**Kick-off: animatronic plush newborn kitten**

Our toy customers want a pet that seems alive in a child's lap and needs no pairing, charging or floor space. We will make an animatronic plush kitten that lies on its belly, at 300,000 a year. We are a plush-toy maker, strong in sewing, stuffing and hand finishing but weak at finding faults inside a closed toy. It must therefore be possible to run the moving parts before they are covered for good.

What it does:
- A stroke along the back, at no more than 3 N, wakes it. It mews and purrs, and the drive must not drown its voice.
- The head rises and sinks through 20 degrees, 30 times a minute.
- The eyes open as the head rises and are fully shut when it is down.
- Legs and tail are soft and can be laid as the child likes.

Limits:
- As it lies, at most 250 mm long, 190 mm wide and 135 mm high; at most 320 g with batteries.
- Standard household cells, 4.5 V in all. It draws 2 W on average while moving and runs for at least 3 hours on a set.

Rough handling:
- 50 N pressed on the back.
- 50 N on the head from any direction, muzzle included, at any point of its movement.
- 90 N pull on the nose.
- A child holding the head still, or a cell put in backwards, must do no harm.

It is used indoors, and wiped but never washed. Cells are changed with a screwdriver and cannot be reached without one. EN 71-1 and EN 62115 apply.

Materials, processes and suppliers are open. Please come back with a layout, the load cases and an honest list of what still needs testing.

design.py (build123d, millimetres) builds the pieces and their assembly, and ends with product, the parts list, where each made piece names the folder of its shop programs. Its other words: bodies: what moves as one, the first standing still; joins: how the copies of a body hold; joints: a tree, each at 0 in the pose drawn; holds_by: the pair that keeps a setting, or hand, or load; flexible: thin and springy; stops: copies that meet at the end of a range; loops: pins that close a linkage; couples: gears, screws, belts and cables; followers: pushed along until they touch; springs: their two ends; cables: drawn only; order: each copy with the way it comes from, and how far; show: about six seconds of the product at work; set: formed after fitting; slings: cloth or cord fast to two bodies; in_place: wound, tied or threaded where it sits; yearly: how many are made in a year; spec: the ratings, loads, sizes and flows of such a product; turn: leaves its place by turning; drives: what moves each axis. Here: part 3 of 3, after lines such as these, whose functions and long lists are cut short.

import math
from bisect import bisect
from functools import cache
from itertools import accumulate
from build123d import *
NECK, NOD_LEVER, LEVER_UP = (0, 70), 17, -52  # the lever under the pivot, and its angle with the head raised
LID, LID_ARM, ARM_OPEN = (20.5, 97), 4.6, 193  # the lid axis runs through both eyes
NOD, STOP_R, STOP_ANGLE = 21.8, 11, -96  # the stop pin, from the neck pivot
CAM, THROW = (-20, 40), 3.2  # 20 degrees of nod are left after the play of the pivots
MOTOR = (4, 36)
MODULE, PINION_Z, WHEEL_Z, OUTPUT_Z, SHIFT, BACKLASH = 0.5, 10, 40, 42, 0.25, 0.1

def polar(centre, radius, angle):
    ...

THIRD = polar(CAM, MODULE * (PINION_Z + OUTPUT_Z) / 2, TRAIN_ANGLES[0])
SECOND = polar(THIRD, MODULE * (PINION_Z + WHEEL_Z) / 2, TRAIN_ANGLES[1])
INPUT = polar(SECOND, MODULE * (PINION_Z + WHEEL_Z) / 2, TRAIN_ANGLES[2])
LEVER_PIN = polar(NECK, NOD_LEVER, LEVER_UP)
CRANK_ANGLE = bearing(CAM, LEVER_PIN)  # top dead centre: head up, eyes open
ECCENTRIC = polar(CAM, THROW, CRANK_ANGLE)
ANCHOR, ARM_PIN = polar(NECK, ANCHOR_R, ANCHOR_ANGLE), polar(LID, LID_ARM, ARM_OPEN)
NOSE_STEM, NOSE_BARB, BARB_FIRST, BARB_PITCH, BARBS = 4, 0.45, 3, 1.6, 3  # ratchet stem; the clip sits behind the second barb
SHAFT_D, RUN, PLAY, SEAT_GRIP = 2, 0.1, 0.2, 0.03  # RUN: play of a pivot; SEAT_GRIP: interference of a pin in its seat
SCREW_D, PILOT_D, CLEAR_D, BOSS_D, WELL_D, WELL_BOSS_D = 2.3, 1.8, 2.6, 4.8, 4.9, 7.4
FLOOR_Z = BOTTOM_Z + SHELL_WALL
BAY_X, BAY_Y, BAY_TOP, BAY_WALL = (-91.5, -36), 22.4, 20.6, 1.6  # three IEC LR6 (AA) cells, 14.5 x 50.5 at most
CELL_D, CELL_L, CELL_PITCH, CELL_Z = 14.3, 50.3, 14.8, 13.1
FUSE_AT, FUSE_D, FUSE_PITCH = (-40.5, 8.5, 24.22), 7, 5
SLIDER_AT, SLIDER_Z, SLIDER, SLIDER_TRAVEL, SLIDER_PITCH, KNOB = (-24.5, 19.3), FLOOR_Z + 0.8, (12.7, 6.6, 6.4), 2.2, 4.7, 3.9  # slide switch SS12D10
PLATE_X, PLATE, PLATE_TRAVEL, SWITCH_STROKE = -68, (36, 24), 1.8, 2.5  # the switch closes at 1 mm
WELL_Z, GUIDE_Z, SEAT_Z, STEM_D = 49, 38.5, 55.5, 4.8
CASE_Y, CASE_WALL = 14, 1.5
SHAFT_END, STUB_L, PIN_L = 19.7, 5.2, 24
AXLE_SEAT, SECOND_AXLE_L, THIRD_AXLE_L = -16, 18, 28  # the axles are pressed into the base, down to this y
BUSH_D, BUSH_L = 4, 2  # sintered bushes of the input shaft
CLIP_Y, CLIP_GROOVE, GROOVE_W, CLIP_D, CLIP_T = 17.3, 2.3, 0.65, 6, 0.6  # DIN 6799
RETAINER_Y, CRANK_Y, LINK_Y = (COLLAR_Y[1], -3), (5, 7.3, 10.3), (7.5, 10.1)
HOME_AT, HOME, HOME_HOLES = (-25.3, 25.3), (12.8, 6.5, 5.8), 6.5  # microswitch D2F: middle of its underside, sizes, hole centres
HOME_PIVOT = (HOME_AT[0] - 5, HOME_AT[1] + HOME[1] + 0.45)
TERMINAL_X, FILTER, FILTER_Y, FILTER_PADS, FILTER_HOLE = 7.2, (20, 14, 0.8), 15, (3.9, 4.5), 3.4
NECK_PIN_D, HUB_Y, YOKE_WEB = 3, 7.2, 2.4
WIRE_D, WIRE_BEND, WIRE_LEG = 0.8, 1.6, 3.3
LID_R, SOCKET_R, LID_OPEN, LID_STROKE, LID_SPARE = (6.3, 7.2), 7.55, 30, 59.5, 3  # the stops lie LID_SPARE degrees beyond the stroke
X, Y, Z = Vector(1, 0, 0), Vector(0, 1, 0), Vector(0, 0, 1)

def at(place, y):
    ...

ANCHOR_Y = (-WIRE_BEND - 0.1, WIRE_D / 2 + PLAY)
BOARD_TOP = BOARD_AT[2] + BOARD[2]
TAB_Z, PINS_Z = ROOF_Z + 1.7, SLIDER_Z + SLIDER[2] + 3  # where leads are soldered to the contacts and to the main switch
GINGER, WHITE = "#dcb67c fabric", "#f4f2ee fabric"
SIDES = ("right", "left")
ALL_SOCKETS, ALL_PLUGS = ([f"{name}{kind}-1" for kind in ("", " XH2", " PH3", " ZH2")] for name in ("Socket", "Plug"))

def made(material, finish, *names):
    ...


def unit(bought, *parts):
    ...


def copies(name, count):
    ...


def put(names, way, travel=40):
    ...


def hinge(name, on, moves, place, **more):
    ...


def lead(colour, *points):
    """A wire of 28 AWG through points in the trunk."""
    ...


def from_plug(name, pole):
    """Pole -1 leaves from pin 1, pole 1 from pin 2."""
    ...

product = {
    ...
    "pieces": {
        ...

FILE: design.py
        **made("fabric", "#dba586 fabric", "Ear lining"),
        **made("fabric", WHITE, "Foreleg liner right", "Foreleg liner left", "Hip closure right", "Hip closure left", "Tail closure"),
        **made("ABS", "#ece8dc plastic", "Lower shell", "Upper shell", "Battery door", "Back plate", "Gearbox base", "Gearbox cover", "Eye frame"),
        **made("ABS", "#d9b988 plastic", "Skull right", "Skull left", "Face plate"),
        **made("ABS", "#dcb67c plastic", "Eyelids"),
        **made("ABS", "#dba5a3 plastic", "Nose"),
        **made("PC", "#1b2230 plastic", "Eye"),
        **made("PP", "white plastic", "Skin tab"),
        **made("acetal (POM)", "white plastic", "Motor pulley", "Large pulley", "Second gear", "Output gear", "Spring retainer", "Home cam", "Neck yoke", "Crank"),
        **made("PA6", "#e6dcb8 plastic", "Pinion", "Third gear"),
        **made("PBT-GF30", "#e6dcb8 plastic", "Neck link"),  # plain nylon could buckle under a push on the muzzle
        **{name: {**piece, "set": True} for name, piece in made("steel DC01", "nickel", "End contact", "Bridge contact").items()},
        **made("spring steel", "nickel", "Cell spring"),
        **made("stainless steel 304", "stainless steel", "Plate spring"),
        **made("spring steel", "steel", "Clutch spring", "Lid link"),
        **made("cold-heading steel C10C", "nickel", "Input shaft", "Cam shaft"),
        **made("FR4", "green", "Main board", "Filter board"),
        **{name: {"bought": f"TAPPING {SCREW_D}x{length}"} for length, names in (
            (6, ("Board screw", "Plate screw")), (8, ("Trunk screw", "Foot screw", "Crown screw", "Face screw")), (20, ("Gearbox screw", "Yoke screw"))) for name in names},
        "Switch screw": {"bought": "TAPPING 2x12"},
        "Door screw": {"bought": "ISO7045 M2.5x6"},
        "Door nut": {"bought": "ISO4032 M2.5"},
        "Plate washer": {"bought": "ISO7089 M2.5"},
        "Second axle": {"bought": f"ISO2338 {SHAFT_D}x{SECOND_AXLE_L}"},
        "Third axle": {"bought": f"ISO2338 {SHAFT_D}x{THIRD_AXLE_L}"},
        **{name: {"bought": f"ISO2338 {NECK_PIN_D}x{PIN_L}"} for name in ("Neck pin", "Stop pin")},
        "Cam clip": {"bought": f"DIN6799 {CLIP_GROOVE}"},
        "Cell": {"bought": "CELL AA"},
        **unit("radial PTC fuse, 0.75 A hold, 6 V", ("Cell fuse", "PA6", "yellow plastic", 0.2)),
        **unit(f"sintered bronze bush {SHAFT_D} x {BUSH_D} x {BUSH_L}, oiled", ("Bush", "sintered bronze", "bronze", 0.12)),
        **unit(f"ratchet safety washer for toy noses, {NOSE_STEM} mm stem", ("Nose clip", "PA6", "white plastic", 0.06)),
        **unit("screw retaining washer M2.5", ("Captive washer", "PA6", "white plastic", 0.01)),
        **unit("brushed DC motor, 130 size, 4.5 V 0.3 A, 6000 rpm at 0.65 mN m, knurled shaft", ("Motor", "steel DC01", "zinc steel", 12), ("Motor rotor", "steel C45", "steel", 5)),
        **unit("square drive belt 1.2 x 1.2, 21 mm bore", ("Belt", "rubber NBR", "black rubber", 0.14)),
        **unit("mylar speaker 27 mm, 8 ohm 0.25 W", ("Speaker", "ABS", "black plastic", 5)),
        **unit("slide switch SS12D10, 2 A 125 V", ("Main switch", "steel DC01", "zinc steel", 1.2), ("Main switch knob", "acetal (POM)", "black plastic", 0.1)),
        **unit("plunger detector switch 8 x 8, 0.8 N, closes at 1 mm, 2.5 mm stroke, 50 mA 12 V", ("Back switch", "PA6", "black plastic", 0.25), ("Back switch plunger", "PA6", "grey plastic", 0.1)),
        **unit("lever microswitch D2F-01L, gold contacts, 0.1 A 30 V", ("Home switch", "PBT-GF30", "black plastic", 0.6), ("Home switch lever", "stainless steel 304", "stainless steel", 0.1)),
        **unit("JST PH header B2B-PH-K, 2 A", ("Socket", "PA6", "white plastic", 0.15)),
        **unit("JST PH plug PHR-2 with crimps, 2 A", ("Plug", "PA6", "white plastic", 0.15)),
        **unit("JST XH header B2B-XH-A, 3 A", ("Socket XH2", "PA6", "white plastic", 0.25)),
        **unit("JST XH plug XHP-2 with crimps, 3 A", ("Plug XH2", "PA6", "white plastic", 0.25)),

        **unit("JST PH header B3B-PH-K, 2 A", ("Socket PH3", "PA6", "white plastic", 0.2)),
        **unit("JST PH plug PHR-3 with crimps, 2 A", ("Plug PH3", "PA6", "white plastic", 0.2)),
        **unit("JST ZH header B2B-ZR, 1 A", ("Socket ZH2", "PA6", "white plastic", 0.08)),
        **unit("JST ZH plug ZHR-2 with crimps, 1 A", ("Plug ZH2", "PA6", "white plastic", 0.06)),
        **unit("loop tape 10 mm", ("Loop tape", "fabric", WHITE, 0.1)),
        **unit("self-adhesive hook tape 10 mm", ("Hook tape", "fabric", WHITE, 0.1)),
        "Whisker": {"bought": "soft embroidery thread 0.4 mm", "material": "fabric", "finish": "#b8a48c fabric", "grams": 0.001, "flexible": True},
        **{name: {"bought": f"polyester fibre filling, {grams} g", "material": "felt", "finish": "white felt", "grams": grams} for name, grams in (
            ("Foreleg filling right", 1.9), ("Foreleg filling left", 1.6), ("Hind filling right", 1.2), ("Hind filling left", 1.5), ("Tail filling", 0.8), ("Muzzle filling", 0.2))},
    },
    "bodies": {
        "trunk": ["Lower shell-1"],
        "rotor": ["Motor rotor-1", "Motor pulley-1"],
        "input shaft": ["Input shaft-1", "Large pulley-1", "Pinion-1"],
        "second gear": ["Second gear-1"],
        "third gear": ["Third gear-1"],
        "cam shaft": ["Cam shaft-1", "Output gear-1", "Crank-1", "Clutch spring-1", "Spring retainer-1", "Home cam-1", "Cam clip-1"],
        "neck link": ["Neck link-1"],
        "head": ["Neck yoke-1", "Skull right-1", "Skull left-1", *copies("Yoke screw", 2), "Crown screw-1", "Eye frame-1", *copies("Eye", 2), "Face plate-1", *copies("Face screw", 2),
                 "Head panel right-1", "Head panel left-1", *copies("Ear", 2), *copies("Ear lining", 2), "Muzzle-1", "Chin-1", "Muzzle filling-1",
                 "Nose-1", "Nose clip-1", *copies("Whisker", 8)],
        "lid link": ["Lid link-1"],
        "eyelids": ["Eyelids-1"],
        "back plate": ["Back plate-1", "Plate washer-1", "Plate screw-1"],
        "back switch plunger": ["Back switch plunger-1"],
        "home lever": ["Home switch lever-1"],
        "main switch knob": ["Main switch knob-1"],
    },
    "joins": [
        *([f"{a}-1", f"{b}-1", "press"] for a, b in (
            ("Motor pulley", "Motor rotor"), ("Large pulley", "Input shaft"), ("Pinion", "Input shaft"))),  # all on knurls
        *([f"{name}-1", "Cam shaft-1", "press"] for name in ("Crank", "Home cam")),  # both on the flat
        ["Cam clip-1", "Cam shaft-1", "snap"],
        *([f"{name}-1", "Gearbox base-1", "press"] for name in ("Second axle", "Third axle", "Neck pin", "Stop pin")),
        ["Eye frame-1", "Skull right-1", "press"],
        *([name, "Eye frame-1", "glue"] for name in copies("Eye", 2)),
        ["Cell fuse-1", "End contact-1", "solder"],
        *([name, "Lower shell-1", "stake"] for name in copies("End contact", 2) + copies("Bridge contact", 2)),  # the tabs are bent over
        *([a, b, "solder"] for a, b in zip(copies("Cell spring", 3), ("End contact-2", "Bridge contact-1", "Bridge contact-2"))),
        *([name, "Main board-1", "solder"] for name in [*ALL_SOCKETS, "Back switch-1"]),
        *([a, b, "press"] for a, b in zip(ALL_PLUGS, ALL_SOCKETS)),  # a friction lock, pulled by hand
        ["Door nut-1", "Lower shell-1", "glue"],
        ["Speaker-1", "Lower shell-1", "glue"],
        ["Bush-1", "Gearbox base-1", "press"],  # each bush is also shut in between its shoulder and the pinion
        ["Bush-2", "Gearbox cover-1", "press"],
        ["Nose clip-1", "Nose-1", "snap"],  # the plush is pinched between the washer's rim and the nose
        ["Filter board-1", "Motor-1", "solder"],
        ["Hook tape-1", "Battery door-1", "glue"],
        *([f"{a} {side}-1", f"{b} {side}-1", "sew"] for side in SIDES for a, b in (("Forepaw", "Body panel"), ("Hind leg", "Body panel"), ("Hind paw", "Hind leg"))),
        *([f"{a}-1", f"{b} {side}-1", "sew"] for side in SIDES for a, b in (
            ("Chest patch", "Body panel"), ("Belly panel", "Body panel"), ("Tail", "Body panel"), ("Neck sleeve", "Body panel"),
            ("Neck sleeve", "Head panel"), ("Muzzle", "Head panel"), ("Chin", "Head panel"))),
        *([f"{a}-1", f"{b}-1", "sew"] for a, b in (
            ("Body panel right", "Body panel left"), ("Head panel right", "Head panel left"), ("Tail tip", "Tail"), ("Chin", "Muzzle"),
            ("Belly flap", "Belly panel"), ("Loop tape", "Belly flap"))),  # the flap is sewn along its front edge only
        *([f"{a} {side}-1", f"Body panel {side}-1", "sew"] for side in SIDES for a in ("Foreleg liner", "Hip closure")),
        ["Tail closure-1", "Tail-1", "sew"],
        *([f"Head panel {side}-1", name, "glue"] for side in SIDES for name in (f"Skull {side}-1", "Face plate-1")),
        *([ear, f"Head panel {side}-1", "sew"] for ear, side in zip(copies("Ear", 2), SIDES)),
        *([a, b, "sew"] for a, b in zip(copies("Ear lining", 2), copies("Ear", 2))),
        *([name, "Muzzle-1", "sew"] for name in copies("Whisker", 8)),  # embroidered on the flat panel
        *([name, "Belly panel-1", "sew"] for name in copies("Skin tab", 4)),
        *([name, "Lower shell-1", "snap"] for name in copies("Skin tab", 4)),
    ],
    "joints": [
        hinge("cam shaft", "trunk", "cam shaft", CAM),
        hinge("third gear", "trunk", "third gear", THIRD),
        hinge("second gear", "trunk", "second gear", SECOND),
        hinge("input shaft", "trunk", "input shaft", INPUT),
        hinge("rotor", "trunk", "rotor", MOTOR),
        hinge("neck link", "cam shaft", "neck link", ECCENTRIC, at=at(ECCENTRIC, sum(LINK_Y) / 2)),
        hinge("head nod", "trunk", "head", NECK, range=[0, NOD]),  # the crank sets the range; the stop pin takes over 1.5 degrees beyond
        hinge("lid link", "trunk", "lid link", ANCHOR),
        hinge("eyelids", "head", "eyelids", LID, range=[0, LID_STROKE]),
        hinge("home lever", "trunk", "home lever", HOME_PIVOT, at=at(HOME_PIVOT, CASE_Y + HOME[2] / 2), range=[0, 20]),
        {"name": "back plate", "type": "slide", "on": "trunk", "moves": "back plate", "at": [PLATE_X, 0, WELL_Z], "axis": -Z, "range": [0, PLATE_TRAVEL]},
        {"name": "back switch", "type": "slide", "on": "trunk", "moves": "back switch plunger", "at": [PLATE_X, 0, BOARD_TOP + 3], "axis": -Z, "range": [0, PLATE_TRAVEL]},
        {"name": "main switch", "type": "slide", "on": "trunk", "moves": "main switch knob", "at": [*SLIDER_AT, SLIDER_Z + 2], "axis": X, "range": [0, SLIDER_TRAVEL],  # 0 is on
         "holds_by": ["Main switch-1", "Main switch knob-1"]},
    ],
    "stops": [{"joint": "back plate", "at": 0, "between": ["Plate washer-1", "Upper shell-1"]}, {"joint": "back plate", "at": PLATE_TRAVEL, "between": ["Back plate-1", "Upper shell-1"]}],
    "loops": [{"between": ["neck link", "head"], "at": at(LEVER_PIN, sum(LINK_Y) / 2), "axis": Y}, {"between": ["lid link", "eyelids"], "at": at(ARM_PIN, ANCHOR_Y[0] - WIRE_LEG / 2), "axis": Y}],
    "couples": [
        {"follows": "third gear", "drive": "cam shaft", "ratio": -OUTPUT_Z / PINION_Z, "between": ["Third gear-1", "Output gear-1"]},
        {"follows": "second gear", "drive": "third gear", "ratio": -WHEEL_Z / PINION_Z, "between": ["Second gear-1", "Third gear-1"]},
        {"follows": "input shaft", "drive": "second gear", "ratio": -WHEEL_Z / PINION_Z, "between": ["Pinion-1", "Second gear-1"]},
        {"follows": "rotor", "drive": "input shaft", "between": ["Motor pulley-1", "Large pulley-1"], "belt": "Belt-1"},
    ],
    "followers": [{"joint": "home lever", "between": ["Home switch lever-1", "Home cam-1"], "toward": -1},
                  {"joint": "back switch", "between": ["Back switch plunger-1", "Plate screw-1"], "toward": -1}],
    "springs": [
        {"copy": "Plate spring-1", "from": ["trunk", [PLATE_X, 0, WELL_Z]], "to": ["back plate", [PLATE_X, 0, SEAT_Z]]},
    ],
    "slings": [["Neck sleeve-1", "trunk", "head"]],
    # 0.65 mN m at 6000 rpm through 3 x 4 x 4 x 4.2 = 201.6:1 at 55 %: 0.07 N m at 30 rpm; the clutch limits the peak
    "drives": [{"joint": "cam shaft", "by": ["Motor-1", "Motor rotor-1"], "rated": 0.07, "peak": 0.12, "speed": 180}],
    # The motor turns so that the home cam's lobe runs out toward the lever's tip; the controller cuts it if no home pulse comes within 4 s.
    # Rail: 4.5 V from three AA cells, 0.45 A running, 1.2 A at stall, through the cell fuse on the plus contact, the main switch and reverse guard Q3 on the main board.
    # Motor: its own fuse F1 (holds 0.35 A, trips by 0.7 A), transistor Q1 with diode D1, socket J2 (PH, 2 ways), brown and blue leads to the filter board on its terminals.
    # Speaker: voice chip U2, transistor Q2 with diode D2, resistor R4, socket J3 (ZH, 2 ways), white leads. Home switch: input PB4, socket J4 (PH, 3 ways, the third empty), yellow leads. Back switch SW1: input PB2, on the board.
    # Battery: socket J1 (XH, 2 ways), red and black leads. There is no stop button: the main switch cuts everything.
    "cables": [
        lead("red", Vector(FUSE_AT) + (-FUSE_PITCH / 2, 6.5, 0), (-42, 18.5, 24.2), (-37, 21, 24.4), (-33.6, 22, 22), (-32.5, 21.5, 18), (SLIDER_AT[0] - SLIDER_PITCH, SLIDER_AT[1], PINS_Z)),
        lead("red", *from_plug("battery", -1), (-56.5, 16, 42.8), (-50, 22, 36), (-38, 24, 26), (-30, 24.5, 20), (-25.5, 22.5, 16.5), (*SLIDER_AT, PINS_Z)),
        lead("black", *from_plug("battery", 1), (-58.5, 15, 44.3), (-72, 18, 39), (-88, 15, 33), (-94, 0, 28), (-92.5, -10, 26), (BAY_X[0] + 2.2, -CELL_PITCH, TAB_Z)),
        *(lead("yellow", *from_plug("home", pole), (-46 + pole, 15 - pole, 41), (-39 + pole, 21 - pole, 33), (-34, 22 - pole, 26.5), (x - 1.5, 20.5 - pole, 23), (x, CASE_Y + HOME[2] / 2, HOME_AT[1] - 3))
          for pole, x in ((-1, HOME_AT[0]), (1, HOME_AT[0] - 5.08))),
        *(lead(colour, *from_plug("motor", pole), (-55 + pole, -6, 42.5), (-50 + pole, 8 - pole, 44.5), (-39, 19, 42 + pole), (-26, 23.5, 36 + pole), (-10, 22.5, 33 + pole),
               (MOTOR[0] + 2 * pole - 2, 19.5, 31.5 + pole / 2), (MOTOR[0] + FILTER_PADS[0] * pole, FILTER_Y + FILTER[2], MOTOR[1] - FILTER_PADS[1])) for pole, colour in ((-1, "brown"), (1, "blue"))),
        *(lead("white", *from_plug("speaker", pole), (-46 + pole, -15 - pole, 41), (-34, -19 - pole / 2, 44 + pole), (-12, -18.5, 45 + pole), (9, -17.5, 45 + pole), (15, -16, 38 + pole),
               (18.2, -13.5, 32.5 + pole), (19.5, -9.5, 30.5 + 1.5 * pole)) for pole in (-1, 1)),
    ],
    "order": [
        put("Lower shell-1", Z),
        put(["Door nut-1", "Main switch-1", "Main switch knob-1"], Z),
        *({"group": f"contact {k}", "steps": [put(plate, Z), put(f"Cell spring-{k}", X * way, 15)]}
          for k, (plate, way) in enumerate((("End contact-2", 1), ("Bridge contact-1", -1), ("Bridge contact-2", 1)), 1)),
        put(["End contact-1"], -Z, 30),
        *(put(f"@contact {k}", -Z, 30) for k in (1, 2, 3)), put("Cell fuse-1", Z),
        {"group": "cam shaft", "steps": [put("Cam shaft-1", Y), put("Spring retainer-1", Y), put("Clutch spring-1", Y), put("Output gear-1", Y), put("Crank-1", Y)]},
        {"group": "input shaft", "steps": [put("Input shaft-1", Y), put("Pinion-1", -Y)]},
        {"group": "cover", "steps": [put("Gearbox cover-1", Y), put("Bush-2", -Y)]},
        {"group": "gearbox", "steps": [
            put("Gearbox base-1", Y), put("Bush-1", Y), put(["Second axle-1", "Third axle-1", "Neck pin-1", "Stop pin-1"], Y), put(["Motor-1", "Motor rotor-1"], Y), put("@input shaft", Y),
            put("Second gear-1", Y), put("Third gear-1", Y), put("@cam shaft", Y), put("Neck yoke-1", Y), put("Neck link-1", Y), put("Lid link-1", Y),
            put("@cover", Y), put(copies("Gearbox screw", 3), Y), put(["Motor pulley-1", "Large pulley-1"], -Y), {"put": ["Belt-1"], "in_place": "wound"},  # the belt is stretched over the rims
            put("Home cam-1", Y), put("Cam clip-1", at(polar((0, 0), -1, CRANK_ANGLE), 0), 15), put(["Home switch-1", "Home switch lever-1"], Y), put("Switch screw-1", Y), put("Filter board-1", Y)]},
        put("Speaker-1", Z), put("@gearbox", Z, 60), put(copies("Foot screw", 2), Z, 80),
        {"group": "board", "steps": [put("Main board-1", Z), put(ALL_SOCKETS, Z), put(["Back switch-1", "Back switch plunger-1"], Z)]},
        put("@board", Z), put(copies("Board screw", 2), Z), put(ALL_PLUGS, Z),
        {"group": "back", "steps": [put("Upper shell-1", Z), put("Plate spring-1", Z), put("Back plate-1", Z), put("Plate washer-1", -Z), put("Plate screw-1", -Z)]},
        put("@back", Z, 80), put(copies("Trunk screw", 4), -Z),
        put(copies("Cell", 3), -Z, 30),
        put("Captive washer-1", -Z), {"group": "door", "steps": [put("Battery door-1", Z), put("Hook tape-1", -Z)]},
        {"put": ["@door"], "turn": {"at": [BAY_X[1], 0, FLOOR_Z], "axis": Y, "angle": -12}, "path": [[-5, 0, -1.1], [0, 0, -30]]},
        put("Door screw-1", -Z),
        put("Foreleg liner right-1", -Y), put("Foreleg liner left-1", Y), put("Body panel right-1", -Y, 60), put("Body panel left-1", Y, 60), put("Chest patch-1", X),
        put("Hip closure right-1", -Y), put("Hip closure left-1", Y), put("Tail closure-1", -X),
        put(["Foreleg filling right-1", "Foreleg filling left-1"], X, 50), put("Hind filling right-1", -Y), put("Hind filling left-1", Y), put("Tail filling-1", -X),
        put(["Forepaw right-1", "Forepaw left-1"], X), put("Hind leg right-1", -Y, 50), put("Hind leg left-1", Y, 60), put("Hind paw right-1", -Y), put("Hind paw left-1", Y),
        put("Tail-1", -X, 60), put("Tail tip-1", -X), put("Neck sleeve-1", Z, 50),
        # The lids go into their forks shut, and stay there once they are turned open
        {"group": "eyes", "steps": [put("Eye frame-1", X), put(copies("Eye", 2), X), {**put("Eyelids-1", X), "turn": {"at": at(LID, 0), "axis": Y, "angle": LID_STROKE}}]},
        {"group": "right half", "steps": [put("Skull right-1", Y), put("@eyes", Y, 60)]},
        # Its last move, sideways, seats the spigots in the yoke and the lids' arm on the link's leg
        {"put": ["@right half"], "path": [[0, -WIRE_LEG - 0.5, 0], [0, 0, 40]]},
        put("Skull left-1", Y), put([*copies("Yoke screw", 2), "Crown screw-1"], Y), put("Face plate-1", X), put(copies("Face screw", 2), X),
        *({"group": f"{side} cheek", "steps": [put(f"Head panel {side}-1", Z), put(f"Ear-{k}", Vector(0, way, 1)), put(f"Ear lining-{k}", X)]} for side, k, way in zip(SIDES, (1, 2), (-1, 1))),
        put("@right cheek", -Y, 50), put("@left cheek", Y, 50),
        {"group": "muzzle", "steps": [put("Muzzle-1", X), {"put": copies("Whisker", 8), "in_place": "threaded"},
                                      put("Nose-1", X), put("Nose clip-1", -X), put("Muzzle filling-1", -X), put("Chin-1", -Z)]},
        put("@muzzle", X),
        {"group": "belly", "steps": [put("Belly panel-1", Z), put(copies("Skin tab", 4), Z), put("Belly flap-1", -Z), put("Loop tape-1", Z)]},
        put("@belly", -Z),
    ],
    "show": [
        {"move": {"back plate": PLATE_TRAVEL}, "seconds": 0.4},
        {"move": {"back plate": 0}, "seconds": 0.3},
        {"move": {"cam shaft": -180}, "seconds": 1, "steady": True},
        {"move": {"back plate": PLATE_TRAVEL}, "seconds": 0.6},
        {"move": {"back plate": 0}, "seconds": 0.3},
        {"move": {"cam shaft": -720}, "seconds": 3, "steady": True},
    ],
    "spec": {"size": [226, None, 120], "grams": 285, "volts": 4.5, "watts": 2,
             "work": [{"drive": "cam shaft", "by": "motor", "out": "head nod", "travel": 20, "newtons": 35, "rated": 70}],
             "loads": [{"on": "Nose-1", "newtons": 90, "way": X}, {"on": "Back plate-1", "newtons": 50, "way": -Z},
                       *({"on": "Skull right-1", "newtons": 50, "way": way, "at": [5, -28, 97]} for way in (X, -X, Y))]},
}
